Hi, we've been asked for a self-propelled ground penetrating radar cart. The buyer is an integrator who fits each cart out for one customer's site, and the first one is for archaeologists surveying open fields. Reckon on 2 a year. It carries five antennas in a row, covers at least 0.9 m per pass with lines no more than 250 mm apart, and keeps the antennas within 50 mm of level ground. They need a trace every 20 mm of ground covered, also on slippery grass, and the cart itself mustn't clutter the radar picture. The integrator brings the radar control unit (170 x 65 x 220 mm, 12 V, 15 W) and a 10 inch tablet with VESA 75 holes, and both ride on the cart.

One person walks behind it and steers. It should do 4 km/h, also up a 10 degree slope, with 360 W of drive power at 24 V, because that's what their chargers and spares suit. If the operator lets go, it stops. With the power off it stays put on a 15 degree bank, but with a flat battery they must still be able to push it home. We want 3 hours of work from a charge. Stones 25 mm high turn up everywhere and mustn't stop it or break anything, and people will lean on the handlebar, so allow 150 N downwards there.

It has to pass a 1.55 m gate and stand in a space 1.4 m long and 1.4 m high. Keep it under 70 kg, ready to work. It'll see showers, mud and full sun.

**Design reasoning**

## What the field asks of it

I size everything at the 70 kg limit. A 10 degree slope pulls 70 × 9.81 × sin 10° = 119 N. Firm grass at 5% rolling resistance adds 34 N, so the drive must push 153 N. A 15 degree bank pulls 178 N on the brakes. The antennas and their carriage weigh about 200 N.

## Layout

| Choice | Taken | Rejected, and why |
|---|---|---|
| Drive | a geared motor in each rear wheel; speed difference steers | direct drive: 23 N m a wheel, 17 times what an 85 mm motor gives |
| Front wheels | fixed, 350 mm | castors of that size with 50 mm trail sweep 225 mm round a pivot at 606 mm: 1.66 m wide, too much for the gate |
| Antennas | a sled that can rise | a fixed tray 25 mm up strikes a 25 mm stone as soon as it sags |
| Frame | nylon plate | aluminium profile: stiffer, but metal all round the antennas |
| Distance | its own trailing wheel | counting drive wheel turns: 5% slip is 1 m in 20 m |

Five 200 mm boxes at 202 mm pitch make a row of 1,008 mm. The radar battery sits at the front. The mast behind carries the control unit, tablet and joystick, and the drive battery stands on the rear beam at its foot.

## A tray meant to ride over stones

The antennas stand in a 12 mm HDPE tray, 25 mm above the ground, with a 30 degree ramp 10 mm high all round. Two glass-filled nylon rails, 15 × 55, carry it. With E = 5.3 GPa they sag 5 × 200 × 1034³ / (384 × 5300 × 415,900) = 1.3 mm, perhaps 2.4 mm after creep.

Windows in the end hangers run on nylon guide blocks and allow 25 mm of lift. The blocks guide over 103 mm, and the ramp's inner edge lies 134 mm ahead of their middle. A push straight up there jams only above a friction of 103 / (2 × 134) = 0.38; HDPE on nylon has about 0.2. Shock cords hold each antenna down. Their pull has yet to be worked out; it adds to the sag and to the push at a stone. Without it and the guides' friction, a stone under the middle already takes 200 × tan(30° + 11°) = 174 N, and rated torque leaves 174 − 34 = 140 N, peak torque 359 N.

## Torque inside the rear wheels

Each motor gives 1.4 N m at 180 W. A 12-tooth sun drives three 54-tooth planets, whose 18-tooth pinions drive an 84-tooth ring: 4.5 × 4.67 = 21 to 1. At 90% efficiency the wheel gets 26 N m, so the pair pushes 26.5 × 2 / 0.305 = 174 N against the 153 N needed.

At a 60 N m peak each pinion carries 60 / 0.042 / 3 = 476 N. On a 10 mm face at module 1 that is 476 / (10 × 0.31) = 154 MPa, easy for hardened steel. The ring floats on rubber bushes so that the planets share the load.

The tyre's middle stands 86 mm outside the frame. The rear wheels carry most of the weight; 40% of it on one wheel, tripled for jolts, gives 71 N m. Over the 40 mm radius of the collar that pulls 1.8 kN on the M12 axle. A 100 × 125 mm thin-section bearing and a 6002 at the outer end carry the shell.

Turning on the spot drags the front wheels sideways. Even with half the weight on them and friction 0.6, that takes 206 × 0.568 / 1.272 = 92 N at each drive tyre, or 28 N m. This is just above rated torque and well below peak.

A spring-applied 2 N m brake on each rotor shaft holds 42 N m at the wheel, 275 N for the pair: 1.5 times the pull on the bank. A thumb screw through each hollow axle frees it for pushing. A switch on the brake then blocks driving.

## Measuring real ground

A 260 mm pneumatic wheel trails on a nylon arm. Its encoder gives 20,480 / 817 = 25 steps per millimetre. At the foot of a 15 degree slope the wheel must rise 345 × tan 15° + 130 × (1/cos 15° − 1) = 97 mm; the arm allows 129 mm. A 15 degree crest asks most while still 45 mm ahead of the rear axle: the wheel must then fall 332 × tan 15° − 130 × (1/cos 15° − 1) − 5 = 79 mm, the 5 being how far the cart itself has sunk there. The arm allows 84 mm; with 42 mm the wheel would hang free at sharp crests above about 7 degrees. The stop's slot is long for this, and the arm is wider round both its ends.

## Mast and handlebar

With 150 N at one end of the 22.2 × 1.6 steel bar, the bending is 150 × 0.276 = 41 N m, or 83 MPa. The single stem tube below it, 25.4 × 1.6 aluminium, takes 150 × 0.295 = 44 N m sideways, or 66 MPa. Two more such tubes stand in the mast's foot and see about 19 MPa from the backward bending at their weakest screw hole and, above the foot, at most 33 MPa from the sideways bending. The two 19.05 × 1.6 tubes between them and the stem tube see at most 63 MPa from it. Four star knobs hold the mast to the rear beam.

The 25 mm beam is the soft part. It twists about 0.024 rad under this load (15.5 N m each way over 432 mm, G = 0.5 GPa), so the grips move about 20 mm. I accept that for a frame without metal profiles.

On a 10 degree climb the same load tips the cart back with 150 × (0.284 × cos 10° + 1.095 × sin 10°) = 70 N m. The front wheels carry about 105 N of the cart's 56 kg, which holds 105 × 0.568 = 60 N m on the level and 60 × cos 10° − 549 × 0.3 × sin 10° = 30 N m uphill, so they lift. About 8 kg more at the front axle would keep them down. With nothing to stop it, the cart could fall back on whoever walks behind it, so each side member runs out behind the rear axle into a heel with a sole 64 mm long.

The sole's front end stands 57 mm up, 225 mm behind the axle; the foot of a 15 degree slope reaches 225 × tan 15° − 305 × (1/cos 15° − 1) = 50 mm there. The heels touch when the cart has tipped about 18 degrees, and can sink 5 mm before the measuring arm meets its upper stop at about 20. Tipped so far on the climb, with its centre of gravity about 0.3 m up, the cart's weight holds 549 × (0.289 − 0.045) = 134 N m about the heels' rear ends, against 150 × (0.765 − 0.289) = 71 N m from the handlebar. The heels then carry about 380 N; all of it on one, tripled for jolts, gives 10 MPa in its 20 × 61 root.

## Making two a year

No piece earns a mould, so shapes suit a router, lathe, saw or printer.

| Pieces | Material | Process and what it asks |
|---|---|---|
| Side members, beam, arm, cheeks, guides, shelf | PA6 | routed plate, faced where thickness matters; cutter radii inside |
| Front rail; low and cradle rails | PA6-GF30 | routed; sawn bar; drilled in jigs |
| Tray, hangers, antenna bases | HDPE | routed sheet |
| Antenna covers | PETG | printed roof down |
| Pod shells, tablet mount and dock | ASA | printed; stands sunlight |
| Hub casings, shell, cover | 6061-T6 | turned, milled, anodised; the motor casing's stator bore and its rotor and main bearing seats in one chucking |
| Sun and planets; ring | 16MnCr5; 42CrMo4 | hobbed and case-hardened; cut on a gear shaper |
| Axles | 42CrMo4 | turned, zinc plated |
| Mast tubes; handlebar | 6061-T6; S235 | sawn; bent |
| Shield cans | 5052-H32 | laser-cut, folded |
| Circuit boards | FR4 | etched and assembled |

Motors, brakes, bearings, seals, rims, tyres, joystick, encoder, connectors and batteries are bought.

## Leads that cannot be swapped

One trunk leaves the joystick pod and splits to the battery and both motors. The three connectors differ in thread or key, so none mates with another. The left motor's lead passes a 26 mm hole in the beam. Antenna cables run from box to box. The encoder lead crosses to the arm on the pivot's axis, so the swing only bends it.

The cart drives only while the stick is off centre. A latching stop button opens the main relay, resets the controller and cuts the brakes' feed.

## Assembly and service

The side members close on the beam and low rail, then the front rail and shelf go on. The tray is lifted in from below and the guide blocks are screwed on through its windows. Hubs are built on laced wheels and mounted with one nut each. Antennas, mast and cables follow, and the radar battery is connected last. An antenna comes out after slipping its cord and unplugging it.

## Check against the brief

| Target | Verdict |
|---|---|
| Five antennas, 0.9 m pass, lines within 250 mm | met: 1,008 mm, 202 mm |
| Within 50 mm of level ground | met: 32 mm |
| Trace every 20 mm | met on even ground and over 15 degree crests: 25 steps/mm, 84 mm of fall against 79 mm; the wheel is undriven, so drive slip on wet grass doesn't count; missed briefly at sharp crests above about 16 degrees, where the wheel hangs free unless the stop's slot is lengthened |
| No clutter from the cart | to be tested; screws, wheels and batteries are still metal |
| Control unit and tablet carried | met: clip for 170 × 65 × 220 mm, 12 V supply, VESA 75 dock |
| 4 km/h, also up 10 degrees | met on firm, dry grass: 174 N against 153 N; top speed 6.5 km/h; grip on a wet slope to be tested |
| 360 W, 24 V | met: 2 × 180 W |
| Stops when let go | to be tested; control software is still to be written |
| Holds on 15 degrees | brakes met: 275 N against 178 N; grip on wet grass to be tested |
| Pushed with a flat battery | brakes met, after turning in two screws; the push is 34 N on the level and 153 N up 10 degrees, plus gear and motor drag, still to be worked out |
| 3 hours | to be tested; estimate on level ground 408 Wh / (38 W rolling / 0.6 + 30 W brakes) = 4.4 h driving, and 144 Wh × 0.8 / 30 W = 3.8 h for the radar |
| 25 mm stones | not shown: ramp reaches 35 mm, about 27 mm after sag, creep and tyre squash, less with the cords' pull, so the tray may have to hang higher; the push that lifts the tray exceeds rated torque and is to be worked out with the cords, then tested |
| 150 N on the handlebar | met for strength; gives about 20 mm; by the sum it lifts the front wheels on a 10 degree climb until the heels touch, which is to be tested, on soft turf too; the 8 kg at the front isn't in the model yet |
| 1.55 m gate, 1.4 m long, 1.4 m high | met: 1.38 m; 1.26 m with the arm level; 1.24 m |
| Under 70 kg | estimate 56 kg, or 64 kg with the 8 kg at the front; to be weighed |
| Showers, mud, sun | to be tested, once the drive battery, the router and the radar battery's terminals have covers, which aren't drawn yet |
| 2 a year | met: no moulds needed |

Other weak spots: the fixed front wheels scar soft turf in tight turns. At the foot of a slope of about 18 degrees the heels touch and take weight off the drive wheels, and at about 20 the measuring arm reaches its upper stop. The antennas' pulse electronics have yet to be proven on the bench.

design.py (build123d, millimetres) builds the pieces and their assembly, and ends with product, the parts list, where each made piece names the folder of its shop programs. Its other words: bodies: what moves as one, the first standing still; joins: how the copies of a body hold; joints: a tree, each at 0 in the pose drawn; stops: copies that meet at the end of a range; couples: gears, screws, belts and cables; rolls: how it runs on the floor; cables: drawn only; order: each copy with the way it comes from, and how far; show: about six seconds of the product at work; along: threaded on before the wire is fixed; carries: the load of its use; yearly: how many are made in a year; spec: the ratings, loads, sizes and flows of such a product; drives: what moves each axis. Part 1 of 4:

FILE: design.py
"""Self-propelled ground radar cart: five antennas, two geared hub motors, a mast with joystick and tablet."""

import functools
import math
from collections import namedtuple

from build123d import *

# x runs across the cart to the operator's left, z up; the cart drives toward -y.

UP, DOWN, LEFT, RIGHT, BACK, AHEAD = (0, 0, 1), (0, 0, -1), (1, 0, 0), (-1, 0, 0), (0, 1, 0), (0, -1, 0)
ON, UNDER = (Align.CENTER, Align.CENTER, Align.MIN), (Align.CENTER, Align.CENTER, Align.MAX)
SIDES = (-1, 1)
PITCH = {3: 0.5, 4: 0.7, 5: 0.8, 6: 1, 8: 1.25, 10: 1.5, 12: 1.75}  # ISO metric coarse
CLEAR = {3: 3.4, 4: 4.5, 5: 5.5, 6: 6.6, 8: 8.5, 10: 11, 12: 13}
BREAK = 0.5  # lead-in on seats and shafts

# A pattern of like holes: their mouths, the way in, and what is done to them.
Holes = namedtuple("Holes", "places along d depth pitch blind sink head reamed", defaults=(0, False, 0, None, False))


def tapped(places, along, m, depth, blind=True, pitch=0):
    return Holes(places, along, m, depth, pitch or PITCH[m], blind)


def sunk(places, along, m, depth):
    """Clearance holes for ISO 10642 heads."""
    return Holes(places, along, CLEAR[m], depth, sink=2.24 * m)


def circle_of(r, count, z, start=0):
    return [(r * math.cos(a), r * math.sin(a), z) for a in (math.radians(start + 360 * k / count) for k in range(count))]


def frame(origin, z=UP, x=None):
    return Location(Plane(origin, x_dir=x, z_dir=z))


def point(place, *xyz):
    return (place * Pos(*xyz)).position


def way(place, xyz):
    return point(place, *xyz) - place.position


# ---- Axes
DRIVE_R, FRONT_R, TRAIL_R = 305, 175, 130
WHEELBASE = 568
SIDE_X, SIDE_T = 530, 20  # inner face and thickness of the side members
OUTER_X = SIDE_X + SIDE_T

# ---- Frame
BEAM_Y, BEAM_T, BEAM_LOW, BEAM_TOP = 65, 25, 210, 335
BEAM_BACK = BEAM_Y + BEAM_T
HOUSING = 5  # the beam's ends lie in grooves
BEAM_END = SIDE_X + HOUSING
TIE_Z, WINDOW_X, WINDOW_D, WINDOW_FLAT = 275, 401, 36, 412
TIE_NUT, TIE_NUT_T = 23.8, 16  # a block that its window keeps from turning
KNOB_X, KNOB_Z, KNOB_HOLE = 88, (245, 320), 9  # the studs may stand 175 to 177 apart
LEAD_HOLE_X, LEAD_HOLE_Z, LEAD_HOLE_D = 180, 290, 26  # passes the left motor's connector
SILL_LOW, SILL_TOP, NOSE_TOP, NECK = 138, 185, 205, 38.5
SIDE_OUTLINE = [(105, 340, 8), (-NECK, 340, 34), (-NECK, 262, 40), (-78, SILL_TOP, 20), (-445, SILL_TOP, 100), (-490, NOSE_TOP, 40),
                (-618, NOSE_TOP, 26), (-618, 150, 28), (-545, SILL_LOW, 80), (10, SILL_LOW, 60), (55, 200, 20), (105, 200, 20),
                (215, 54, 15), (300, 81, 20), (300, 115, 20), (105, 280, 20)]  # y, z, corner radius; the last row is the heel, which touches when the cart has tipped back 18 degrees
RAIL_L, RAIL_W, RAIL_T, RAIL_Y = 1110, 60, 15, -536
RAIL_TOP = NOSE_TOP + RAIL_T
RAIL_SCREWS = [(s * (SIDE_X + SIDE_T / 2), RAIL_Y + y) for s in SIDES for y in (-15, 15)]
BAR_L, BAR_W, BAR_H, BAR_Y = 1000, 20, 30, -522  # cord bar under the front rail
BAR_SCREWS = [(x, BAR_Y) for x in (-480, -265, 265, 480)]
LOW_W, LOW_H, LOW_R, LOW_Y, LOW_Z = 36, 25, 4, -85, 160  # housed in the side members like the beam
LOW_SPARE_X, LOW_EYE_X = (-356, -102, 333), 122  # spare holes in its top
SILL_PAD_L, SILL_PAD_H, SILL_PAD_Y, SILL_PAD_Z = 50, 30, -386, 168
SHELF_W, SHELF_FRONT, SHELF_R = 164, -620, 10
SHELF_SCREWS = [(s * 50, RAIL_Y - RAIL_W / 4) for s in SIDES]

# ---- Antenna sled: the tray hangs by the windows of its hangers on two guide blocks, and rides up level over what its ramp meets
TRAY_L, TRAY_W, TRAY_T, TRAY_R, TRAY_Y, TRAY_Z, TRAY_POCKET = 1110, 302, 12, 20, -281, 25, 5
TRAY_TOP = TRAY_Z + TRAY_T
RAMP_H, RAMP_ANGLE = 10, 30  # all round the underside
RAMP_L = RAMP_H / math.tan(math.radians(RAMP_ANGLE))
HANGER_T, HANGER_H, HANGER_W, HANGER_PLAY = 12, 155, 154, 1
HANGER_X = SIDE_X - HANGER_PLAY - HANGER_T
CRADLE_W, CRADLE_H, CRADLE_APART = 15, 55, 250  # under 200 N the pair sags 1.3, and 2.4 after creep
CRADLE_Y = [TRAY_Y + s * CRADLE_APART / 2 for s in SIDES]
CRADLE_X, CRADLE_SCREW_Z = (-480, -240, 0, 240, 480), (15, 42)
SLED_GUIDE_W, SLED_GUIDE_H, SLED_GUIDE_T, SLED_GUIDE_R, SLED_GUIDE_Z = 70, 110, 18, 3.5, 125  # a push under the tray's nose would jam it only above a friction of 0.38
GUIDE_SCREWS = [(s * 22, z) for s in SIDES for z in (148, 170)]
SLED_LIFT, WINDOW_PLAY = 25, 1  # the play leaves room for the nylon to swell

# ---- Antennas, each about the middle of its underside
BOX, BOX_H, BOX_R, BOX_PITCH, BOX_Y = 200, 171, 6, 202, -268
BOX_X = [k * BOX_PITCH for k in range(-2, 3)]
BOX_Z = TRAY_TOP - TRAY_POCKET
BOX_WALL, BOX_ROOF = 3.6, 5
BASE_RIM, BASE_T, BASE_PLAY = 3, 8, 0.4
GASKET_T, GASKET_SQUEEZE = 4, 1.3  # closed-cell foam
PCB = 1.6
ELEMENT = 186  # bow-tie board
CAN_L, CAN_W, CAN_H, CAN_T, CAN_Y = 182, 90, 75, 1.21, 45.5  # shield over each bow-tie
CAN_Z, CAN_RELIEF = BASE_T + PCB, 3 * CAN_T
CONTACT_L, CONTACT_W, CONTACT_T, CONTACT_GAP = 80, 3, 1.5, 1  # conductive foam between each can's end walls and the board
CONTACT_X = (CAN_L - CAN_T) / 2
FOAM_L, FOAM_W, FOAM_H, FEED_D = 176, 84, 68, 6
POST_X, POST_Y, POST_D, POST_NECK = 75, 72, 14, 11
POST_L = BOX_H - BOX_ROOF - CAN_Z
POSTS = [(a * POST_X, b * POST_Y) for a in SIDES for b in SIDES]
PULSER_L, PULSER_W, PULSER_X, PULSER_Y, PULSER_LIFT = 112, 84, 45, 23.5, 8
COAX_Y, HEADER_X = 23, 50  # sockets on the pulser board
PULSER_HOLES = [(a * PULSER_X, b * PULSER_Y) for a in SIDES for b in SIDES]
PULSER_Z = CAN_Z + CAN_H - CAN_T + PULSER_LIFT
SOCKET_X, SOCKET_D, SOCKET_FLANGE, SOCKET_H = 52, 20, 28, 16
PLUG_Z, PLUG_L = 5, 36
CORD_D, CORD_REAR_X, CORD_FRONT_Z, CORD_KNOTS, KNOT_D, KNOT_L = 4, 25, 188, (0.15, 0.5), 9, 14
BOLLARD_NECK, SCREW_CAP_D = 12, 28
CORD_X = (BOLLARD_NECK + CORD_D) / 2
Boot = namedtuple("Boot", "straight radius angle ferrite tail")
STRAIGHT_BOOT, BENT_BOOT, TRUNK_BOOT = Boot(85, 0, 0, 30, 40), Boot(45, 110, 28, 25, 45), Boot(25, 70, 40, 55, 10)
FERRITE_D, FERRITE_L, SLEEVE_D, CHAIN_D, BAND_W, BAND_T = 25, 36, 13, 10, 3.5, 1

# ---- Hub motor: z runs outward from the side member's outer face
COLLAR_D, COLLAR_T, COLLAR_SLEEVE = 80, 6, 24
AXLE_D, AXLE_SEAT = 12, 16
WALL_Z, SHOULDER_Z, BRAKE_Z, SPLIT_Z, PLATE_Z = 14, 10, 48, 53, 55
STACK_Z, STACK = 63.5, 13
END_Z, GEAR_Z, HOLD_Z, STUB_Z = 83, 90, 99, 106
COVER_Z, FLOOR_Z, FACE_Z = 108, 118, 122
SEAL_Z, MAIN_BEARING_Z = 56, END_Z - 13
RIM_Z = 86  # middle of the wheel
MODULE, SUN, PLANET, PINION, RING, SHIFT, BACKLASH = 1, 12, 54, 18, 84, 0.4, 0.08
RATIO, MOTOR_TORQUE, EFFICIENCY = PLANET / SUN * RING / PINION, 1.4, 0.9
PLANET_R = MODULE * (SUN + PLANET) / 2
RING_D, RING_TIP, RING_FLOAT, RING_Z = 122, 82.4, 0.5, (FLOOR_Z - 11, FLOOR_Z - 0.5)  # it floats on six rubber bushes, so that the three planets share the load
RING_BUSH_D, RING_BUSH_L, RING_CORE_D, RING_CORE_L = 12, 10, 6.5, 10.5
TIMING_D, TIMING_Y = 3, 18  # pins through the holding plate and the planet wheels time the planets while they are put in
BOLT_R, PIN_R, PIN_D, GLAND_R, LEAD_R, LEAD_D, NOTCH_W, NOTCH_Z = 46, 54, 16, 51, 39.5, 4, 24, 22
LEAD_PLACES = [circle_of(LEAD_R, 1, 0, a)[0] for a in (-12, -4, 4, 12)]  # three phases and the Hall sensors' cores
RECESSES = ((3, 60, 26, 55, 20), (6, 30, 12, BOLT_R, 11))  # between the casing's ribs, and for its screws: count, first angle, width, radius, depth
COVER_SCREW_R, RING_SCREW_R, BOSS_D = 71, 53, 40
MOTOR_D, MOTOR_GAP_D, MOTOR_GAP, MOTOR_BORE, WINDING = 85, 63, 0.6, 51, 5.5
BRAKE_D, BRAKE_L, BRAKE_R, BRAKE_DISC, BRAKE_ARMATURE, BRAKE_GAP = 76, 32, 33, 5.5, 4, 0.15
RELEASE_M, RELEASE_L, RELEASE_GAP, RELEASE_THREAD = 4, 75, 1, (26, 34)  # a thumb screw through the axle draws the armature off, to push the cart without power
RELEASE_SEAL_D, RELEASE_SEAL_L = 8, 8
SWITCH_L, SWITCH_W, SWITCH_H, SWITCH_TAGS, TAG_PITCH, PLUNGER_X, PLUNGER_H = 12.8, 5.8, 6.5, 3.5, 5, -1.5, 0.6  # on the brake; closed only while the armature bears on the disc
SWITCH_X, SWITCH_Y, SWITCH_Z, SWITCH_POCKET_W, SWITCH_POCKET_Z = 43, 14.4, 37, 20, 25
GRIP = 0.008  # seats of the bearing rings that turn: k5 on shafts, N7 in housings
ROTOR_GRIP = 0.01  # m5
SLIP = 0.01  # the rings that stand still slide: H7 in housings, g6 on the stub
PRESS = 0.03
PLAY = 0.04
BOND = 0.03  # gap for retaining compound
FLOAT = 0.15  # behind one bearing of each pair, for the tolerances of the stack
STRETCH = 0.975  # rubber that grips is drawn at its free size
BEARINGS = {"698": (8, 19, 6, 11.5), "6900": (10, 22, 6, 13.8), "6001": (12, 28, 8, 17.1), "6002": (15, 32, 9, 20.4), "61820": (100, 125, 13, 108.7)}
PLANETS = circle_of(PLANET_R, 3, 0)
TORQUE_PINS = circle_of(PIN_R, 3, SHOULDER_Z)[1:]
SMALL_KEY, LARGE_KEY = (2, 8), (3, 16)  # DIN 6885 A: width and length
BRAKE_KEY_Z, ROTOR_KEY_Z, PLANET_KEY_Z = BRAKE_Z - 5, STACK_Z + 7.5, (GEAR_Z + HOLD_Z) / 2
O_RING_Z, O_RING_GROOVE, O_RING_ROOT = 104.5, 2.6, 128.8

# Turned sections: (diameter, z) or (diameter, z, chamfer), z rising; the outside, then the bore
Turned = namedtuple("Turned", "outside inside", defaults=(None,))
COLLAR = Turned([(COLLAR_SLEEVE - 0.1, -SIDE_T, BREAK), (COLLAR_SLEEVE - 0.1, 0), (COLLAR_D, 0, BREAK), (COLLAR_D, COLLAR_T, 1)],
                [(AXLE_D, -SIDE_T, BREAK), (AXLE_D, COLLAR_T, 1)])
AXLE_THREAD, AXLE_HEAD_Z = (-42, -16), WALL_Z + 3
DRIVE_AXLE = Turned([(AXLE_D - PLAY, AXLE_THREAD[0], 1.2), (AXLE_D - PLAY, COLLAR_T + 0.5), (AXLE_SEAT + PRESS, COLLAR_T + 0.5, BREAK), (AXLE_SEAT + PRESS, WALL_Z),
                     (28, WALL_Z, 0.3), (28, AXLE_HEAD_Z, BREAK)],
                    [(CLEAR[RELEASE_M], AXLE_THREAD[0], BREAK), (CLEAR[RELEASE_M], AXLE_HEAD_Z - RELEASE_SEAL_L), (RELEASE_SEAL_D, AXLE_HEAD_Z - RELEASE_SEAL_L), (RELEASE_SEAL_D, AXLE_HEAD_Z, BREAK)])
PIN_THREAD = (SHOULDER_Z + 3, SHOULDER_Z + 15)
TORQUE_PIN = Turned([(PIN_D, -SIDE_T - 4, 1.5), (PIN_D, SHOULDER_Z, 0.3), (8, SHOULDER_Z), (8, PIN_THREAD[0]), (10, PIN_THREAD[0]), (10, PIN_THREAD[1], 1)])
PIN_FLATS = (13, 8)  # across, long
BRAKE_CASING = Turned([(COLLAR_D, COLLAR_T, 1), (COLLAR_D, SHOULDER_Z), (128, SHOULDER_Z, 2), (128, BRAKE_Z + 2, 1)],
                      [(AXLE_SEAT, COLLAR_T, BREAK), (AXLE_SEAT, WALL_Z, BREAK), (BRAKE_D + 2, WALL_Z), (BRAKE_D + 2, BRAKE_Z, BREAK), (116, BRAKE_Z), (116, BRAKE_Z + 2, BREAK)])
BEARING_PLATE = Turned([(116 - PLAY, BRAKE_Z, BREAK), (116 - PLAY, SPLIT_Z, BREAK), (MOTOR_D, SPLIT_Z), (MOTOR_D, PLATE_Z, BREAK)],
                       [(15, BRAKE_Z), (15, PLATE_Z - 6 - FLOAT), (19 + SLIP, PLATE_Z - 6 - FLOAT), (19 + SLIP, PLATE_Z, 0.3)])
TRACK_D = 99.8  # the lip seal's track, 100 h11: with its coat it passes the main bearing by 0.14
MOTOR_CASING = Turned([(TRACK_D - 2, SPLIT_Z), (TRACK_D, SEAL_Z), (TRACK_D, MAIN_BEARING_Z - 1.5), (100 - BOND, MAIN_BEARING_Z - 0.5), (100 - BOND, END_Z), (108, END_Z, BREAK), (108, GEAR_Z, BREAK)],
                      [(MOTOR_D + 0.05, SPLIT_Z, BREAK), (MOTOR_D + 0.05, STACK_Z + STACK), (82, STACK_Z + STACK), (82, END_Z), (22 + SLIP, END_Z, 0.3), (22 + SLIP, END_Z + 6), (18, END_Z + 6), (18, GEAR_Z)])
HOLDING_PLATE = Turned([(104, HOLD_Z, BREAK), (104, STUB_Z, BREAK), (19, STUB_Z), (19, COVER_Z), (15 - SLIP, COVER_Z), (15 - SLIP, FLOOR_Z - 1, BREAK)])
PILOT_D, PILOT_L = 8, 3
GEAR_POST = Turned([(PILOT_D - PLAY, GEAR_Z - 2.5, 0.3), (PILOT_D - PLAY, GEAR_Z), (14, GEAR_Z, 0.3), (14, HOLD_Z, 0.3), (PILOT_D - PLAY, HOLD_Z), (PILOT_D - PLAY, HOLD_Z + 2.5, 0.3)],
                   [(CLEAR[4], GEAR_Z - 2.5), (CLEAR[4], HOLD_Z + 2.5)])
SUN_TEETH, PLANET_TEETH, PINION_TEETH = (END_Z + 6, HOLD_Z - 0.5), (GEAR_Z + 1, HOLD_Z - 1), (RING_Z[0], FLOOR_Z - 1)
SUN_TIP, PLANET_TIP, PINION_TIP = MODULE * (SUN + 2 + 2 * SHIFT), MODULE * (PLANET + 2 - 2 * SHIFT), MODULE * (PINION + 2)
ROTOR_SHAFT = Turned([(8 + ROTOR_GRIP, BRAKE_Z - 11, BREAK), (8 + ROTOR_GRIP, PLATE_Z), (10 + ROTOR_GRIP, PLATE_Z, 0.3), (10 + ROTOR_GRIP, SUN_TEETH[0]), (SUN_TIP, SUN_TEETH[0]), (SUN_TIP, SUN_TEETH[1])])
ROTOR_END_Z = END_Z - 3
ROTOR_HUB = Turned([(MOTOR_BORE - 0.03, STACK_Z - 2, BREAK), (MOTOR_BORE - 0.03, STACK_Z + STACK + 2), (54, STACK_Z + STACK + 2), (54, ROTOR_END_Z, 0.3)],
                   [(9.98, STACK_Z - 2, BREAK), (9.98, ROTOR_END_Z, 0.3)])
ROTOR_SPACER = Turned([(13.5, ROTOR_END_Z), (13.5, END_Z)], [(10.1, z, 0.2) for z in (ROTOR_END_Z, END_Z)])  # between the hub and the bearing's inner ring
PLANET_SHAFT = Turned([(8 + GRIP, GEAR_Z - 6, BREAK), (8 + GRIP, HOLD_Z), (10 + GRIP, HOLD_Z, 0.3), (10 + GRIP, STUB_Z - 1), (13.5, STUB_Z - 1), (13.5, PINION_TEETH[0], BREAK),
                       (PINION_TIP, PINION_TEETH[0]), (PINION_TIP, PINION_TEETH[1])])
PLANET_WHEEL = Turned([(12.5, GEAR_Z), (12.5, PLANET_TEETH[0]), (PLANET_TIP, PLANET_TEETH[0]), (PLANET_TIP, PLANET_TEETH[1]), (12.5, PLANET_TEETH[1]), (12.5, HOLD_Z)],
                      [(7.99, GEAR_Z, 0.3), (7.99, HOLD_Z, 0.3)])
RING_GEAR = Turned([(RING_D, z, BREAK) for z in RING_Z], [(RING_TIP, z) for z in RING_Z])
DRUM_D, FLANGE_D, FLANGE_T, FLANGE_IN = 152, 180, 3, 19
SHELL = Turned([(144, BRAKE_Z + 3, 3), (144, RIM_Z - FLANGE_IN - FLANGE_T), (FLANGE_D, RIM_Z - FLANGE_IN - FLANGE_T, BREAK), (FLANGE_D, RIM_Z - FLANGE_IN), (DRUM_D, RIM_Z - FLANGE_IN),
                (DRUM_D, RIM_Z + FLANGE_IN), (FLANGE_D, RIM_Z + FLANGE_IN), (FLANGE_D, COVER_Z, BREAK)],
               [(120, BRAKE_Z + 3, 1), (120, SEAL_Z + 12), (118, SEAL_Z + 12), (118, MAIN_BEARING_Z), (125 + BOND, MAIN_BEARING_Z), (125 + BOND, END_Z, BREAK), (132, END_Z), (132, COVER_Z, 1)])
SPIGOT_D = 131.85  # the cover finds its centre on the stub bearing
END_COVER = Turned([(SPIGOT_D, 101, BREAK), (SPIGOT_D, O_RING_Z - O_RING_GROOVE / 2), (O_RING_ROOT, O_RING_Z - O_RING_GROOVE / 2), (O_RING_ROOT, O_RING_Z + O_RING_GROOVE / 2),
                    (SPIGOT_D, O_RING_Z + O_RING_GROOVE / 2), (SPIGOT_D, COVER_Z), (158, COVER_Z, BREAK), (158, FACE_Z - 2, 3), (126, FACE_Z - 2), (120, FACE_Z)],
                   [(RING_D + 2 * RING_FLOAT, 101, BREAK), (RING_D + 2 * RING_FLOAT, COVER_Z), (32 - GRIP, COVER_Z, BREAK), (32 - GRIP, FLOOR_Z - 1 + FLOAT), (27, FLOOR_Z - 1 + FLOAT), (27, FLOOR_Z), (0, FLOOR_Z)])

# ---- Spoked wheels, about their middle
Wheel = namedtuple("Wheel", "spokes cross hole_r flange_in flange_t stand_off rim_in seat_r rim_out rim_w radius tyre_w")
DRIVE_WHEEL = Wheel(36, 2, 84, FLANGE_IN, FLANGE_T, 3, 257, 270, 276, 24, DRIVE_R, 34)  # ETRTO 37-540
FRONT_WHEEL = Wheel(20, 2, 21.5, 32, 3, 4.5, 112, 127, 132, 30, FRONT_R, 52)  # ETRTO 47-254
SPOKE_D, SPOKE_HOLE, SPOKE_BEND, NIPPLE_D, NIPPLE_L, RIM_BED = 2, 2.6, 1.6, 4, 14, 3
HUB_L, STAND_OFF, OUTER_SPACER_L = 84, 14, 8
FRONT_HUB = Turned([(35, -HUB_L / 2, BREAK), (35, -35), (50, -35, BREAK), (50, -32), (35, -32), (35, -27), (24, -27), (24, 27), (35, 27), (35, 32), (50, 32), (50, 35, BREAK), (35, 35), (35, HUB_L / 2, BREAK)],
                   [(28 - GRIP, -HUB_L / 2, BREAK), (28 - GRIP, 8 - HUB_L / 2), (18, 8 - HUB_L / 2), (18, HUB_L / 2 - 8), (28 - GRIP, HUB_L / 2 - 8), (28 - GRIP, HUB_L / 2, BREAK)])
STUB_NUT_Z = STAND_OFF + HUB_L + OUTER_SPACER_L
STUB_THREAD = (STUB_NUT_Z - 4, STUB_NUT_Z + 28)
WASHER_T = 3  # ISO 7093 washers spread the axles' clamp on the nylon
STUB_HEAD_Z = -SIDE_T - WASHER_T
STUB_AXLE = Turned([(22, STUB_HEAD_Z - 5, 1), (22, STUB_HEAD_Z), (AXLE_D - PLAY, STUB_HEAD_Z), (AXLE_D - PLAY, STUB_THREAD[1], 1.2)])
STUB_FLATS = 17


def spacer(d, length):
    return Turned([(d, 0, 0.3), (d, length, 0.3)], [(AXLE_D + 0.2, 0, 0.3), (AXLE_D + 0.2, length, 0.3)])


INNER_SPACER, OUTER_SPACER = spacer(15.5, HUB_L - 16), spacer(18.5, OUTER_SPACER_L)
AXLE_SPACER = Turned([(18.5, 0, 0.3), (18.5, STAND_OFF - 3), (34, STAND_OFF - 3), (34, STAND_OFF, 0.3)], spacer(18.5, STAND_OFF).inside)  # its flange spreads the load on the nylon

# ---- Measuring wheel on its trailing arm
BRACKET_X, BRACKET_END, BRACKET_DEEP, BRACKET_LOW, BRACKET_TOP, BRACKET_SLOPE = 263, 380, 100, 212, 296, 20
BRACKET_KNOB_X, BRACKET_DOWEL_X = 283, 345
PIVOT_Y, PIVOT_Z, TRAIL_Y = 130, 253, 355
ARM_L = math.hypot(TRAIL_Y - PIVOT_Y, PIVOT_Z - TRAIL_R)
ARM_DROP = math.degrees(math.atan2(PIVOT_Z - TRAIL_R, TRAIL_Y - PIVOT_Y))
ARM_W, ARM_PLAY, BUSH_D, BUSH_SUNK, BUSH_COLLAR = 50, 0.3, 16, 20, 3
BUSH_END, PIVOT_WASHER = BUSH_COLLAR + SIDE_T + 2 * ARM_PLAY, (10.5, 30, 2.5)  # the arm's end play lies between steel faces
STOP_R, STOP_D, STOP_PLAY, STOP_DEEP, LOBE_R = 50, 16, 1, 11, 22  # the head of an M10 screw in a blind curved slot
ARM_DROOP, ARM_RISE = 25, 30  # the wheel can rise 129 and fall 84; a 15 degree slope asks 97 at its foot and 79 at its crest
ARM_BUSH = Turned([(BUSH_D - PLAY, -BUSH_SUNK + 1, BREAK), (BUSH_D - PLAY, 0), (34, 0, 0.3), (34, BUSH_COLLAR, 0.3), (BUSH_D - 0.2, BUSH_COLLAR), (BUSH_D - 0.2, BUSH_END, 0.3)],
                  [(10.2, -BUSH_SUNK + 1, 0.3), (10.2, BUSH_END, 0.3)])
TRAIL_MID, TRAIL_W, TRAIL_SEAT, TRAIL_HUB = 55, 80, 50, 36
ENCODER_D, ENCODER_W, ENCODER_GAP, ENCODER_Z = 51, 10, 0.5, WASHER_T + 1
READER_H = ENCODER_Z + ENCODER_W
READER_SCREWS = [(-ENCODER_D / 2 - ENCODER_GAP - 17, s * 14) for s in SIDES]

# ---- Antenna posts and bollard
ANTENNA_POST = Turned([(POST_NECK, 0, BREAK), (POST_NECK, CAN_H), (POST_D, CAN_H), (POST_D, POST_L)])
BOLLARD = Turned([(BOLLARD_NECK, 0), (BOLLARD_NECK, 5), (24, 5, BREAK), (24, 14, 3)])

# ---- Mast: z runs up its tubes, y toward the operator
MAST_Y, MAST_LEAN = 127, 13
MAST = Pos(0, MAST_Y, DRIVE_R) * Rot(-MAST_LEAN, 0, 0)
TUBE_D, INNER_D, TUBE_WALL, TUBE_X, INNER_X = 25.4, 19.05, 1.6, 60, 26
TUBE_BORE, INNER_BORE = 25.5, 19.5
BLOCK_W, BLOCK_D, BLOCK_H, BLOCK_R = 156, 36, 32, 3
FOOT_H, FOOT_BOLTS = 110, (-35, 40)
SLIDE_Z, GUIDE_Z, HEAD_Z, HEAD_W, HEAD_H = 158, 500, 595, 94, 60
STEM_Z, STEM_H, STEM_REACH, STEM_TUBE_TOP = 735, 40, 56, 785
CHEEK_OUTLINE = [(BEAM_BACK, 215, 3), (140, 215, 20), (168, 375, 20), (BEAM_BACK, 375, 6)]
PACK_W, PACK_D, PACK_H, PACK_TIE_Z = 2 * TUBE_X + TUBE_D, 68, 135, 92
PACK_Z = point(MAST.inverse(), 0, BEAM_BACK, BEAM_TOP).Z  # it stands on the beam's rear edge
UNIT_W, UNIT_D, UNIT_H, UNIT_R, UNIT_Z, UNIT_END, SEAM = 170, 65, 220, 7, 326, 6, 0.8
UNIT_FRONT = -BLOCK_D / 2 - UNIT_D
CLIP_Z, CLIP_H, CLIP_T, CLIP_SCREW_Y = 460, 28, 1.9, -54
ROUTER_W, ROUTER_D, ROUTER_H, STRAP_Z, STRAP_W, STRAP_T = 116, 16, 196, 448, 60, 1.5
ROUTER_Y = UNIT_FRONT - STRAP_T - ROUTER_D / 2
UNIT_SOCKET = (-10, -56, UNIT_Z)
UNIT_PORTS = [((60, -56, UNIT_Z), DOWN), ((35, -50, UNIT_Z + UNIT_H), UP), ((-55, -50, UNIT_Z + UNIT_H), UP)]  # encoder, network, supply

# ---- Handlebar and joystick pod
BAR_D, BAR_WALL, BAR_BEND = 22.225, 1.6, 45
BAR_HALF = [(55, 0, 0), (120, 15, 46), (295, 46, 61)]
BAR_PATH = [(-x, y, z) for x, y, z in BAR_HALF[::-1]] + BAR_HALF
HANDLEBAR = Pos(point(MAST, 0, -STEM_REACH, STEM_Z))
BAR_IN = (Vector(BAR_PATH[1]) - Vector(BAR_PATH[0])).normalized()
GRIP_L, POD_IN, POD_TILT, POD_BOLT_Y, POD_BAR_X = 115, 45, 20, 16, 60
POD_SEAT = frame(Vector(BAR_PATH[0]) + BAR_IN * POD_IN, BAR_IN.cross(Vector(UP)).cross(BAR_IN), BAR_IN.cross(Vector(UP))) * Rot(0, -POD_TILT, 0)
SADDLE_H, SADDLE_L, SADDLE_W = 18, 26, 62
POD_LOW, POD_HIGH, POD_WALL = -42, 30, 3
POD = HANDLEBAR * POD_SEAT * Pos(-POD_BAR_X, 0, SADDLE_H - POD_LOW)
POD_BELOW = [(POD_LOW, 10, 178, 70, 20), (-32, 5, 186, 83, 28), (-17, 2, 192, 90, 34), (0, 0, 195, 92, 36)]  # z, rear, front, width, corner radius
POD_ABOVE = [(0, 0, 195, 92, 36), (11, 4, 193, 90, 35), (22, 16, 188, 83, 31), (POD_HIGH, 36, 178, 68, 24)]
POD_SCREWS = [(34, -29), (34, 29), (173, 0)]
TONGUE_H, POD_SEAL_T, POD_SEAL_SQUEEZE = 1, 2, 0.6
POD_GLAND = (28, -4, POD_LOW)
STICK_SEAT = Pos(62, 0, 42) * Rot(0, POD_TILT, 0)
TURRET_D, STICK_D, STICK_H, STICK_TILT, GIMBAL_Z = 46, 30, 52, 20, -2
STICK_FLANGE, STICK_SCREWS = 3, [circle_of(19, 1, 0, a)[0] for a in (75, 180, 285)]  # unevenly spaced, so that it goes in one way only
STICK_BALL, SKIRT_D, SKIRT_Z = 22, 30, 17
KEYPAD_X, KEYPAD_L, KEYPAD_W = 146, 46, 44
KEYPAD_LEAD_Y, KEYPAD_SLOT = -10, (20, 8)  # under the keypad; its plug, JST PHR-7, 15.8 x 4.5, goes through
STOP_AT, STOP_TRAVEL = (-3, 12, -17), 4  # stop button in the pod's rear, toward the operator
DRIVER_X, DRIVER_L, DRIVER_W, DRIVER_R, DRIVER_LIFT = 108, 116, 72, 8, 10
HEAT_W, HEAT_T, HEAT_SCREWS = 62, 4, [(53, s * 12) for s in SIDES]
FINS, FIN_X, FIN_L, FIN_T, FIN_H, FIN_PITCH = 6, 10, 72, 2, 18, 9  # through a window in the pod's floor; 9 W warm them by 25 K
FIN_W = (FINS - 1) * FIN_PITCH + FIN_T
DRIVER_HOLES = [(a * 52, b * 25) for a in SIDES for b in SIDES]
DRIVER_PLUGS = {"battery": (-52.5, -3), "stop": (-40, -31), "joystick": (-40, 31), "keypad": (48, -16.5)}
BRIDGE_X, PHASE_Y, HALL_X, HALL_Y = 20, 24.4, 1, 31
HEAT_Z = POD_LOW + POD_WALL

# ---- Tablet: z out of its screen, y down its slope
TABLET = Pos(0, 315, 1139) * Rot(-50, 0, 0)
TABLET_W, TABLET_H, TABLET_T, BEZEL_T, VESA, TABLET_PORT_Y = 270, 188, 18, 9, 75, 20
SCREEN = (TABLET_W - 44, TABLET_H - 44)
DOCK_Y, DOCK_RIM, DOCK_H, DOCK_SPIGOT, DOCK_SPIGOT_L = 24, 5, 25, 24, 22
DOCK_BASE, DOCK_TOP, DOCK_TOP_Y = (150, 136, 26), (104, 84, 14), 36  # wide, high, corner radius
MOUNT_T, MOUNT_SOCKET, MOUNT_KNOB_Z, MOUNT_KNOB_X, DOCK_KNOB_Z = 27, 40, 766, 26, -41
MOUNT_FLANGE, MOUNT_FLARE, MOUNT_W = 5, 8, 46  # the body is narrow, so that fingers pass round the knob on its side
VESA_HOLES = [(a * VESA / 2, DOCK_Y + b * VESA / 2) for a in SIDES for b in SIDES]

# ---- Radar battery, 12 V 12 Ah
CELL_L, CELL_W, CELL_H, CELL_LID, CELL_Y, PAD_T = 151, 98, 95, 14, -561, 2
CELL_TABS = [(s * 62, -32) for s in SIDES]


# ---- Hole patterns of the made pieces
def flat(places, z):
    return [(x, y, z) for x, y, *_ in places]


PIN_REAR = (PIN_R * math.sin(math.radians(60)), DRIVE_R - PIN_R / 2)
SIDE_FACE_HOLES = [Holes([(0, DRIVE_R, 0)], DOWN, COLLAR_SLEEVE, SIDE_T), Holes([(*PIN_REAR, 0)], DOWN, PIN_D + 0.5, SIDE_T), Holes([(-WHEELBASE, FRONT_R, 0)], DOWN, AXLE_D + 0.1, SIDE_T),
                   Holes([(BEAM_Y + BEAM_T / 2, TIE_Z, 0)], DOWN, CLEAR[12], SIDE_T), Holes([(-595, 186, 0)], DOWN, AXLE_D + 0.1, SIDE_T)]  # the last is a spare place for the front axle


def side_jig_holes(z):
    """For the front rail, the low rail and the sled's guide, and a spare one under the axle; z is the middle of the plate."""
    inward, outward = (UP, DOWN) if z < 0 else (DOWN, UP)
    return [tapped([(y, NOSE_TOP, z) for _, y in RAIL_SCREWS[:2]], AHEAD, 6, 18), sunk([(LOW_Y, LOW_Z, 2 * z)], inward, 8, SIDE_T - HOUSING),
            tapped([(TRAY_Y + y, height, 0) for y, height in GUIDE_SCREWS], outward, 6, 13.5), Holes([(-11, 254, 0)], outward, CLEAR[6], SIDE_T)]


BEAM_FACE_HOLES = [Holes([(s * KNOB_X, z, 0) for s in SIDES for z in KNOB_Z] + [(BRACKET_KNOB_X, PIVOT_Z, 0)], UP, KNOB_HOLE, BEAM_T),
                   Holes([(BRACKET_DOWEL_X, PIVOT_Z, 0)], UP, 8.1, 13, blind=True), Holes([(LEAD_HOLE_X, LEAD_HOLE_Z, 0)], UP, LEAD_HOLE_D, BEAM_T)]
BEAM_END_HOLES = [Holes([(s * BEAM_END, TIE_Z, BEAM_T / 2)], (-s, 0, 0), CLEAR[12], BEAM_END - WINDOW_FLAT + 1) for s in SIDES]
TIE_NUT_HOLES = [tapped([(0, 0, TIE_NUT_T)], DOWN, 12, TIE_NUT_T, blind=False)]
RAIL_HOLES = [sunk(flat(RAIL_SCREWS + BAR_SCREWS + SHELF_SCREWS, RAIL_T), DOWN, 6, RAIL_T)]
BAR_HOLES = [tapped([(x, 0, BAR_H) for x, _ in BAR_SCREWS], DOWN, 6, 20), Holes([(x + s * CORD_X, BAR_W / 2, CORD_FRONT_Z - NOSE_TOP + BAR_H) for x in BOX_X for s in SIDES], AHEAD, 5, BAR_W)]
LOW_HOLES = [*[tapped([(s * BEAM_END, 0, 0)], (-s, 0, 0), 8, 28) for s in SIDES], Holes([(x + s * CORD_REAR_X, LOW_W / 2, 0) for x in BOX_X for s in SIDES], AHEAD, 5, LOW_W),
             Holes([(x, 0, LOW_H / 2) for x in LOW_SPARE_X], DOWN, CLEAR[6], LOW_H), Holes([(LOW_EYE_X, 0, LOW_H / 2)], DOWN, 16, LOW_H)]
SHELF_HOLES = [tapped(flat(SHELF_SCREWS, 0), DOWN, 6, RAIL_T, blind=False)]
TRAY_SCREWS, TRAY_SEAT = [(x, y) for y in CRADLE_Y for x in CRADLE_X], (20, 5.5)
TRAY_WASHER = (5.3, 15, 2)
TRAY_HOLES = [Holes([(x, y, 0) for x, y in TRAY_SCREWS if x], UP, 10, TRAY_T, head=TRAY_SEAT),  # wide, to let the tray grow along its rails in the sun
              Holes([(x, y, 0) for x, y in TRAY_SCREWS if not x], UP, CLEAR[5], TRAY_T, head=TRAY_SEAT),
              Holes([(x + BOX_PITCH / 2, BOX_Y + s * POST_Y, 0) for x in BOX_X[:-1] for s in SIDES], UP, 8, TRAY_T)]  # drains
CRADLE_HOLES = [tapped([(x, 0, 0) for x in CRADLE_X], UP, 5, 19), *[tapped([(s * HANGER_X, 0, z) for z in CRADLE_SCREW_Z], (-s, 0, 0), 5, 20) for s in SIDES]]
HANGER_HOLES = [sunk([(s * CRADLE_APART / 2, z, HANGER_T) for s in SIDES for z in CRADLE_SCREW_Z], DOWN, 5, HANGER_T)]
GUIDE_HOLES = [sunk([(y, z - SLED_GUIDE_Z, SLED_GUIDE_T) for y, z in GUIDE_SCREWS], DOWN, 6, SLED_GUIDE_T)]
BASE_HOLES = [sunk(flat(POSTS, 0), UP, 5, BASE_T)]
BASE_POCKETS = Holes([(0, s * CAN_Y, BASE_T) for s in SIDES], DOWN, 14, 2.5)  # room for the legs of the coaxial sockets
POST_HOLES = [tapped([(0, 0, 0)], UP, 5, 17), tapped([(0, 0, POST_L)], DOWN, 5, 17)]
BOLLARD_HOLES = [tapped([(0, 0, 0)], UP, 4, 8)]
CAN_POSTS = [(s * POST_X, POST_Y - CAN_Y) for s in SIDES]
CAN_STANDOFFS = [(s * PULSER_X, PULSER_Y - CAN_Y) for s in SIDES]
CAN_HOLES = [Holes(flat(CAN_POSTS, CAN_H), DOWN, POST_NECK + 0.5, CAN_T), Holes(flat(CAN_STANDOFFS, CAN_H), DOWN, 4.2, CAN_T), Holes([(0, 0, CAN_H)], DOWN, FEED_D, CAN_T)]
FOAM_HOLES = [Holes(flat(CAN_POSTS, FOAM_H), DOWN, POST_NECK + 1, FOAM_H), Holes([(0, 0, FOAM_H)], DOWN, FEED_D + 4, FOAM_H)]
BRAKE_CASING_HOLES = [Holes(circle_of(BOLT_R, 6, SHOULDER_Z + RECESSES[1][-1], 30), UP, CLEAR[4], BRAKE_Z - SHOULDER_Z - RECESSES[1][-1]), tapped(TORQUE_PINS, UP, 10, 17),
                      tapped([(GLAND_R, 0, SHOULDER_Z)], UP, 16, NOTCH_Z - SHOULDER_Z + 3, pitch=1.5)]
BEARING_PLATE_HOLES = [Holes(circle_of(BOLT_R, 6, BRAKE_Z, 30), UP, CLEAR[4], PLATE_Z - BRAKE_Z), tapped(circle_of(BRAKE_R, 3, BRAKE_Z, 60), UP, 4, PLATE_Z - BRAKE_Z, blind=False),
                       Holes(flat(LEAD_PLACES, BRAKE_Z), UP, LEAD_D, PLATE_Z - BRAKE_Z)]
BRAKE_BODY_HOLES = Holes(circle_of(BRAKE_R, 3, -BRAKE_L, 60), UP, 4.3, BRAKE_L, head=(7.5, 4))
MOTOR_CASING_HOLES = [tapped(circle_of(BOLT_R, 6, SPLIT_Z, 30), UP, 4, 10), Holes(flat(PLANETS, GEAR_Z), DOWN, 15, GEAR_Z - END_Z, head=(19 + SLIP, 6), reamed=True),
                      Holes(circle_of(BOLT_R, 3, GEAR_Z, 60), DOWN, 4, 11, PITCH[4], True, head=(PILOT_D, PILOT_L), reamed=True)]
HOLDING_PLATE_HOLES = [Holes(flat(PLANETS, HOLD_Z), UP, 18, STUB_Z - HOLD_Z, head=(22 + SLIP, 6 + FLOAT), reamed=True),
                       Holes(circle_of(BOLT_R, 3, HOLD_Z, 60), UP, CLEAR[4], STUB_Z - HOLD_Z, head=(PILOT_D, PILOT_L), reamed=True), sunk(circle_of(BOLT_R, 3, STUB_Z, 60), DOWN, 4, 4),
                       Holes(circle_of(math.hypot(PLANET_R, TIMING_Y), 3, HOLD_Z, math.degrees(math.atan2(TIMING_Y, PLANET_R))), UP, TIMING_D, STUB_Z - HOLD_Z)]
PLANET_HOLES = [Holes([(0, TIMING_Y, PLANET_TEETH[1])], DOWN, TIMING_D, PLANET_TEETH[1] - PLANET_TEETH[0])]
RING_HOLES = [Holes(circle_of(RING_SCREW_R, 6, RING_Z[1]), DOWN, RING_BUSH_D, RING_Z[1] - RING_Z[0])]
END_COVER_HOLES = [Holes(circle_of(COVER_SCREW_R, 6, FACE_Z - 2), DOWN, CLEAR[4], FACE_Z - 2 - COVER_Z, head=(8, 4)), sunk(circle_of(RING_SCREW_R, 6, FACE_Z), DOWN, 4, FACE_Z - FLOOR_Z)]


def spoke_holes(wheel, middle):
    return [Holes(circle_of(wheel.hole_r, wheel.spokes // 2, middle + s * (wheel.flange_in + wheel.flange_t), (s < 0) * 360 / wheel.spokes), (0, 0, -s), SPOKE_HOLE, wheel.flange_t) for s in SIDES]


SHELL_HOLES = [*spoke_holes(DRIVE_WHEEL, RIM_Z), tapped(circle_of(COVER_SCREW_R, 6, COVER_Z), DOWN, 4, 10)]
FRONT_HUB_HOLES = spoke_holes(FRONT_WHEEL, 0)
STOP_PLACE = (PIVOT_Y + STOP_R * math.cos(math.radians(ARM_DROP)), PIVOT_Z - STOP_R * math.sin(math.radians(ARM_DROP)))
BRACKET_FACE_HOLES = [tapped([(BRACKET_KNOB_X, BEAM_BACK, PIVOT_Z)], BACK, 8, 23), Holes([(BRACKET_DOWEL_X, BEAM_BACK, PIVOT_Z)], BACK, 7.9, 12, blind=True)]
BRACKET_END_HOLES = [Holes([(BRACKET_END, PIVOT_Y, PIVOT_Z)], RIGHT, CLEAR[10], BRACKET_END - BRACKET_X, head=(BUSH_D, BUSH_SUNK)), tapped([(BRACKET_END, *STOP_PLACE)], RIGHT, 10, 28)]
ARM_HOLES = [Holes([(0, 0, -SIDE_T)], UP, AXLE_D + 0.1, SIDE_T), Holes([(-ARM_L, 0, -SIDE_T)], UP, BUSH_D, SIDE_T), tapped(flat(READER_SCREWS, 0), DOWN, 3, 12)]
READER_HOLES = Holes(flat(READER_SCREWS, READER_H), DOWN, CLEAR[3], READER_H, head=(5.8, 3.2))
CHEEK_FACE_HOLES = [Holes([(p.Y, p.Z, SIDE_T) for p in (point(MAST, 0, 0, z) for z in FOOT_BOLTS)], DOWN, CLEAR[8], SIDE_T)]
CHEEK_EDGE_HOLES = [tapped([(BEAM_BACK, z, SIDE_T / 2) for z in KNOB_Z], LEFT, 8, 23)]
FOOT_HOLES = [Holes([(s * TUBE_X, 0, FOOT_H / 2) for s in SIDES], DOWN, TUBE_BORE, FOOT_H), *[Holes([(s * BLOCK_W / 2, 0, z) for z in FOOT_BOLTS], (-s, 0, 0), CLEAR[8], BLOCK_W / 2 - TUBE_X) for s in SIDES],
              *[tapped([(s * (TUBE_X - TUBE_D / 2 + 1), 0, z) for z in FOOT_BOLTS], (-s, 0, 0), 8, 23) for s in SIDES]]
BLOCK_BORES = [Holes([(s * TUBE_X, 0, BLOCK_H) for s in SIDES], DOWN, TUBE_BORE, BLOCK_H), Holes([(s * INNER_X, 0, BLOCK_H) for s in SIDES], DOWN, INNER_BORE, BLOCK_H)]
BLOCK_SCREWS = (-TUBE_X, -INNER_X, INNER_X, TUBE_X)
BLOCK_CROSS = [Holes([(x, -BLOCK_D / 2, BLOCK_H / 2) for x in BLOCK_SCREWS], BACK, CLEAR[5], BLOCK_D)]
HEAD_BORES = [Holes([(0, 0, HEAD_H)], DOWN, TUBE_BORE, HEAD_H), Holes([(s * INNER_X, 0, HEAD_H) for s in SIDES], DOWN, INNER_BORE, HEAD_H)]
STEM_SCREW_Z = (12, 30, 48)  # three take the handlebar's twist
HEAD_CROSS = [Holes([(s * INNER_X, -BLOCK_D / 2, HEAD_H / 2) for s in SIDES] + [(0, -BLOCK_D / 2, z) for z in STEM_SCREW_Z], BACK, CLEAR[5], BLOCK_D)]
Tube = namedtuple("Tube", "d low high holes")
OUTER_TUBE = Tube(TUBE_D, -FOOT_H / 2, GUIDE_Z + BLOCK_H, [Holes([(-TUBE_D / 2, 0, z) for z in FOOT_BOLTS], LEFT, CLEAR[8], TUBE_D),
                                                          Holes([(0, -TUBE_D / 2, z) for z in (SLIDE_Z + BLOCK_H / 2, CLIP_Z, GUIDE_Z + BLOCK_H / 2)], BACK, CLEAR[5], TUBE_D)])
INNER_TUBE = Tube(INNER_D, SLIDE_Z, HEAD_Z + HEAD_H, [Holes([(0, -INNER_D / 2, z) for z in (SLIDE_Z + BLOCK_H / 2, HEAD_Z + HEAD_H / 2)], BACK, CLEAR[5], INNER_D)])
STEM_TUBE = Tube(TUBE_D, HEAD_Z, STEM_TUBE_TOP, [Holes([(0, -TUBE_D / 2, HEAD_Z + z) for z in STEM_SCREW_Z], BACK, CLEAR[5], TUBE_D)])
BAR_DRILLING = [Holes([tuple(point(POD_SEAT, 0, s * POD_BOLT_Y, BAR_D / 2)) for s in SIDES], tuple(way(POD_SEAT, DOWN)), CLEAR[5], BAR_D)]
CLIP_HOLES = [Holes([(s * TUBE_X, CLIP_T, 0) for s in SIDES], AHEAD, CLEAR[5], CLIP_T),
              *[Holes([(s * (UNIT_W / 2 + CLIP_T), CLIP_SCREW_Y + BLOCK_D / 2, 0)], (-s, 0, 0), CLEAR[4], CLIP_T) for s in SIDES]]
HEAT_HOLES = [Holes(flat(DRIVER_HOLES, HEAT_T), DOWN, 4.2, HEAT_T), Holes([(POD_BAR_X - DRIVER_X, s * POD_BOLT_Y, HEAT_T) for s in SIDES], DOWN, CLEAR[5], HEAT_T),
              tapped(flat(HEAT_SCREWS, HEAT_T), DOWN, 3, HEAT_T, blind=False)]
ON_MAST = TABLET.inverse() * MAST
MOUNT_FRONT = DOCK_TOP_Y - DOCK_TOP[1] / 2
INSERT_D, INSERT_L = 7, 12  # heat-set inserts M6
MOUNT_HOLES = [Holes([(0, MOUNT_FRONT, DOCK_KNOB_Z)], BACK, CLEAR[6], DOCK_Y - MOUNT_FRONT, head=(INSERT_D, INSERT_L)),
               Holes([tuple(point(ON_MAST, -MOUNT_KNOB_X, 0, MOUNT_KNOB_Z))], LEFT, CLEAR[6], MOUNT_KNOB_X, head=(INSERT_D, INSERT_L))]


# ---- Sketches and features that several pieces share
def drill(*patterns):
    """Cuts hole patterns in the part that is being built."""
    for h in patterns:
        with Locations(*[Plane(p, z_dir=-Vector(h.along)) for p in h.places]):
            Cylinder(h.d / 2, h.depth, align=UNDER, mode=Mode.SUBTRACT)
            if h.pitch and h.blind:
                Cylinder(tap_drill(h) / 2, h.depth + 3 * h.pitch, align=UNDER, mode=Mode.SUBTRACT)
            elif h.blind:
                with Locations((0, 0, -h.depth)):
                    Cone(0, h.d / 2, 0.3 * h.d, align=UNDER, mode=Mode.SUBTRACT)  # the drill's point
            if h.sink:
                Cone(h.d / 2, h.sink / 2, (h.sink - h.d) / 2, align=UNDER, mode=Mode.SUBTRACT)
            if h.head:
                Cylinder(h.head[0] / 2, h.head[1], align=UNDER, mode=Mode.SUBTRACT)


def tap_drill(h):
    return round(h.d - h.pitch + 0.01, 1)


def chamfered(profile, face):
    """A turned profile with its chamfers laid out; the end faces run outward from it (face = 1) or inward (-1)."""
    out = []
    for k, (d, z, *c) in enumerate(profile):
        if not c:
            out.append((d, z))
            continue
        for other in (k - 1, k + 1):
            if 0 <= other < len(profile):
                dd, dz = profile[other][0] - d, profile[other][1] - z
                out.append((d + math.copysign(2 * c[0], dd), z) if dd else (d, z + math.copysign(c[0], dz)))
            else:
                out.append((d + 2 * c[0] * face, z))
    return out


def half_section(turned):
    outside = chamfered(turned.outside, -1)
    inside = chamfered(turned.inside, 1) if turned.inside else [(0, outside[0][1])]
    if inside[-1][1] < outside[-1][1]:
        inside.append((0, outside[-1][1]))
    with BuildSketch(Plane.XZ) as section:
        Polygon(*[(d / 2, z) for d, z in outside + inside[::-1]], align=None)
    return section.sketch


def rounded_outline(corners, plane=Plane.XY):
    with BuildSketch(plane) as outline:
        Polygon(*[c[:2] for c in corners], align=None)
        for x, y, r in corners:
            fillet(outline.vertices().sort_by_distance((x, y, 0))[0], r)
    return outline.sketch


def tooth_flank(teeth, shift, root_d, tip_d, thinning, count):
    """(radius, half angle) up one involute flank of a 20 degree tooth."""
    pressure = math.radians(20)
    base = MODULE * teeth / 2 * math.cos(pressure)
    half = (math.pi / 2 + 2 * shift * math.tan(pressure) - thinning / MODULE) / teeth + math.tan(pressure) - pressure
    low, high = (math.sqrt(max(d / 2 / base, 1) ** 2 - 1) for d in (root_d, tip_d))
    rolls = [low + (high - low) * k / (count - 1) for k in range(count)]
    return [(base * math.hypot(1, t), half - t + math.atan(t)) for t in rolls]

def gear_outline(teeth, shift, root_d, tip_d, z, thinning=BACKLASH):
    low, _, middle, high = tooth_flank(teeth, shift, root_d, tip_d, thinning, 4)
    flank = (low, middle, high)
    foot = (root_d / 2, flank[0][1])
    with BuildSketch(Plane.XY.offset(z)) as gear:
        with BuildLine():
            at = lambda r, a: (r * math.cos(a), r * math.sin(a))
            for k in range(teeth):
                mid, step = 2 * math.pi * k / teeth, 2 * math.pi / teeth
                sides = [[at(r, mid + s * a) for r, a in flank] for s in SIDES]
                edges = [Edge.make_three_point_arc(*side) for side in sides]
                edges.append(Edge.make_three_point_arc(sides[0][2], at(tip_d / 2, mid), sides[1][2]))
                edges.append(Edge.make_three_point_arc(at(foot[0], mid + foot[1]), at(foot[0], mid + step / 2), at(foot[0], mid + step - foot[1])))
                if flank[0][0] > foot[0] + 0.01:
                    edges += [Edge.make_line(at(foot[0], mid + s * foot[1]), side[0]) for s, side in zip(SIDES, sides)]
                add(edges)
        make_face()
    return gear.sketch


def tooth_gaps(teeth, shift, tip_d, z):
    """What the hob takes out of a blank."""
    with BuildSketch(Plane.XY.offset(z)) as gaps:
        Circle(tip_d / 2 + 1)
        add(gear_outline(teeth, shift, tip_d - 4.5 * MODULE, tip_d + 0.2, 0), mode=Mode.SUBTRACT)
    return gaps.sketch


def key_seat(key, d, z):
    """The slot for a parallel key on the +x side of a shaft, at its floor."""
    width, length = key
    with BuildSketch(Plane.YZ.offset(key_floor(key, d))) as seat:
        with Locations((0, z)):
            SlotOverall(length, width, rotation=90)
    return seat.sketch


def key_floor(key, d):
    return d / 2 - 0.6 * key[0]


def keyway_top(key, d):
    return d / 2 + 0.5 * key[0]


def keyway(key, d):
    with BuildSketch() as slot:
        Rectangle(keyway_top(key, d), key[0], align=(Align.MIN, Align.CENTER))
    return slot.sketch


def rounded_plate(length, width, radius, z=0, at=(0, 0)):
    with BuildSketch(Plane.XY.offset(z)) as plate:
        with Locations(at):
            RectangleRounded(length, width, radius)
    return plate.sketch


def turned_piece(turned, *holes):
    with BuildPart() as piece:
        revolve(half_section(turned), axis=Axis.Z)
        drill(*holes)
    return piece.part


# ---- Frame
def beam_groove():
    with BuildSketch() as groove:
        with Locations((BEAM_Y + BEAM_T / 2, TIE_Z)):
            Rectangle(BEAM_T + 0.2, 180)
    return groove.sketch


def low_rail_housing():
    return rounded_plate(LOW_W + 0.3, LOW_H + 0.3, LOW_R, at=(LOW_Y, LOW_Z))


@functools.cache
def make_right_side_member():
    with BuildPart() as side:
        extrude(rounded_outline(SIDE_OUTLINE), SIDE_T, dir=DOWN)
        extrude(beam_groove(), -HOUSING, mode=Mode.SUBTRACT)
        extrude(low_rail_housing(), -HOUSING, mode=Mode.SUBTRACT)
        drill(*SIDE_FACE_HOLES, *side_jig_holes(-SIDE_T / 2))
    return side.part


def make_left_side_member():
    with BuildPart() as side:
        add(make_right_side_member())
        mirror(about=Plane.XY, mode=Mode.REPLACE)
    return side.part


def nut_windows():
    """Round windows with a flat for the tie bolts' nuts."""
    with BuildSketch() as windows:
        with Locations(*[(s * WINDOW_X, TIE_Z) for s in SIDES]):
            Circle(WINDOW_D / 2)
        with Locations((0, TIE_Z)):
            Rectangle(2 * WINDOW_FLAT, WINDOW_D + 2, mode=Mode.INTERSECT)
        fillet(windows.vertices().filter_by(lambda v: abs(v.X) > WINDOW_FLAT - 0.1), 3.5)
    return windows.sketch


def beam_outline():
    return rounded_plate(2 * BEAM_END, BEAM_TOP - BEAM_LOW, 1, at=(0, (BEAM_TOP + BEAM_LOW) / 2))


def make_rear_beam():
    with BuildPart() as beam:
        extrude(beam_outline(), BEAM_T)
        extrude(nut_windows(), BEAM_T, mode=Mode.SUBTRACT)
        drill(*BEAM_FACE_HOLES, *BEAM_END_HOLES)
    return beam.part


def make_tie_nut():
    with BuildPart() as nut:
        Box(TIE_NUT, TIE_NUT, TIE_NUT_T, align=ON)
        drill(*TIE_NUT_HOLES)
    return nut.part


def make_front_rail():
    with BuildPart() as rail:
        extrude(rounded_plate(RAIL_L, RAIL_W, 3, at=(0, RAIL_Y)), RAIL_T)
        drill(*RAIL_HOLES)
    return rail.part


def make_cord_bar():
    with BuildPart() as bar:
        Box(BAR_L, BAR_W, BAR_H, align=ON)
        drill(*BAR_HOLES)
    return bar.part


def make_low_rail():
    with BuildPart() as rail:
        with BuildSketch(Plane.YZ):
            RectangleRounded(LOW_W, LOW_H, LOW_R)
        extrude(amount=BEAM_END, both=True)
        drill(*LOW_HOLES)
    return rail.part


def shelf_rebate():
    with BuildSketch() as rebate:
        with Locations((0, RAIL_Y)):
            Rectangle(SHELF_W + 30, RAIL_W)
    return rebate.sketch


def make_battery_shelf():
    with BuildPart() as shelf:
        extrude(rounded_plate(SHELF_W, RAIL_Y - SHELF_FRONT, SHELF_R, at=(0, (RAIL_Y + SHELF_FRONT) / 2)), RAIL_T, both=True)
        extrude(shelf_rebate(), RAIL_T, mode=Mode.SUBTRACT)
        drill(*SHELF_HOLES)
    return shelf.part


# ---- Antenna sled
def tray_outline(inset=0):
    return rounded_plate(TRAY_L - 2 * inset, TRAY_W - 2 * inset, TRAY_R - inset, at=(0, TRAY_Y))


def tray_pocket():
    return rounded_plate(4 * BOX_PITCH + BOX + 1, BOX + 1, BOX_R + 0.5, TRAY_T, (0, BOX_Y))


def make_tray():
    with BuildPart() as tray:
        extrude(tray_outline(), TRAY_T)
        underside = tray.faces().sort_by(Axis.Z)[0]
        chamfer(underside.edges(), RAMP_L, RAMP_H, reference=underside)
        extrude(tray_pocket(), -TRAY_POCKET, mode=Mode.SUBTRACT)
        drill(*TRAY_HOLES)
    return tray.part


def make_cradle_rail():
    with BuildPart() as rail:
        Box(2 * HANGER_X, CRADLE_W, CRADLE_H, align=ON)
        drill(*CRADLE_HOLES)
    return rail.part


def hanger_outline():
    foot = (CRADLE_APART + CRADLE_W) / 2
    half = [(foot, 0, 1), (foot, CRADLE_H, 3), (HANGER_W / 2, CRADLE_H, 25), (HANGER_W / 2, HANGER_H, 15)]
    return rounded_outline(half + [(-x, y, r) for x, y, r in half[::-1]])


def hanger_window():
    return rounded_plate(SLED_GUIDE_W + WINDOW_PLAY, SLED_GUIDE_H + SLED_LIFT, SLED_GUIDE_R, at=(0, SLED_GUIDE_Z - TRAY_TOP - SLED_LIFT / 2))


def make_hanger():
    with BuildPart() as hanger:
        extrude(hanger_outline(), HANGER_T, dir=UP)
        extrude(hanger_window(), HANGER_T, mode=Mode.SUBTRACT)
        drill(*HANGER_HOLES)
    return hanger.part


def guide_outline():
    return rounded_plate(SLED_GUIDE_W, SLED_GUIDE_H, SLED_GUIDE_R)


def make_sled_guide():
    with BuildPart() as guide:
        extrude(guide_outline(), SLED_GUIDE_T)
        drill(*GUIDE_HOLES)
    return guide.part


# ---- Antenna
def base_spigot():
    inset = BOX_WALL + BASE_PLAY
    return rounded_plate(BOX - 2 * inset, BOX - 2 * inset, BOX_R - inset)


def make_antenna_base():
    with BuildPart() as base:
        extrude(rounded_plate(BOX, BOX, BOX_R), BASE_RIM)
        extrude(base_spigot(), BASE_T)
        drill(*BASE_HOLES, BASE_POCKETS)
    return base.part


def make_antenna_gasket():
    with BuildPart() as gasket:
        extrude(rounded_plate(BOX, BOX, BOX_R), GASKET_T)
        extrude(base_spigot(), GASKET_T, mode=Mode.SUBTRACT)
    return gasket.part


def make_antenna_cover():
    rim = BASE_RIM + GASKET_T - GASKET_SQUEEZE
    with BuildPart() as cover:
        extrude(rounded_plate(BOX, BOX, BOX_R, rim), BOX_H - rim)
        chamfer(cover.edges().group_by(Axis.Z)[-1], 1.5)
        extrude(rounded_plate(BOX - 2 * BOX_WALL, BOX - 2 * BOX_WALL, BOX_R - BOX_WALL, rim), BOX_H - BOX_ROOF - rim, mode=Mode.SUBTRACT)
        drill(sunk(flat(POSTS, BOX_H), DOWN, 5, BOX_ROOF), Holes([(s * SOCKET_X, 0, BOX_H) for s in SIDES], DOWN, SOCKET_D + 0.6, BOX_ROOF), Holes([(0, 0, BOX_H)], DOWN, CLEAR[4], BOX_ROOF))
    return cover.part
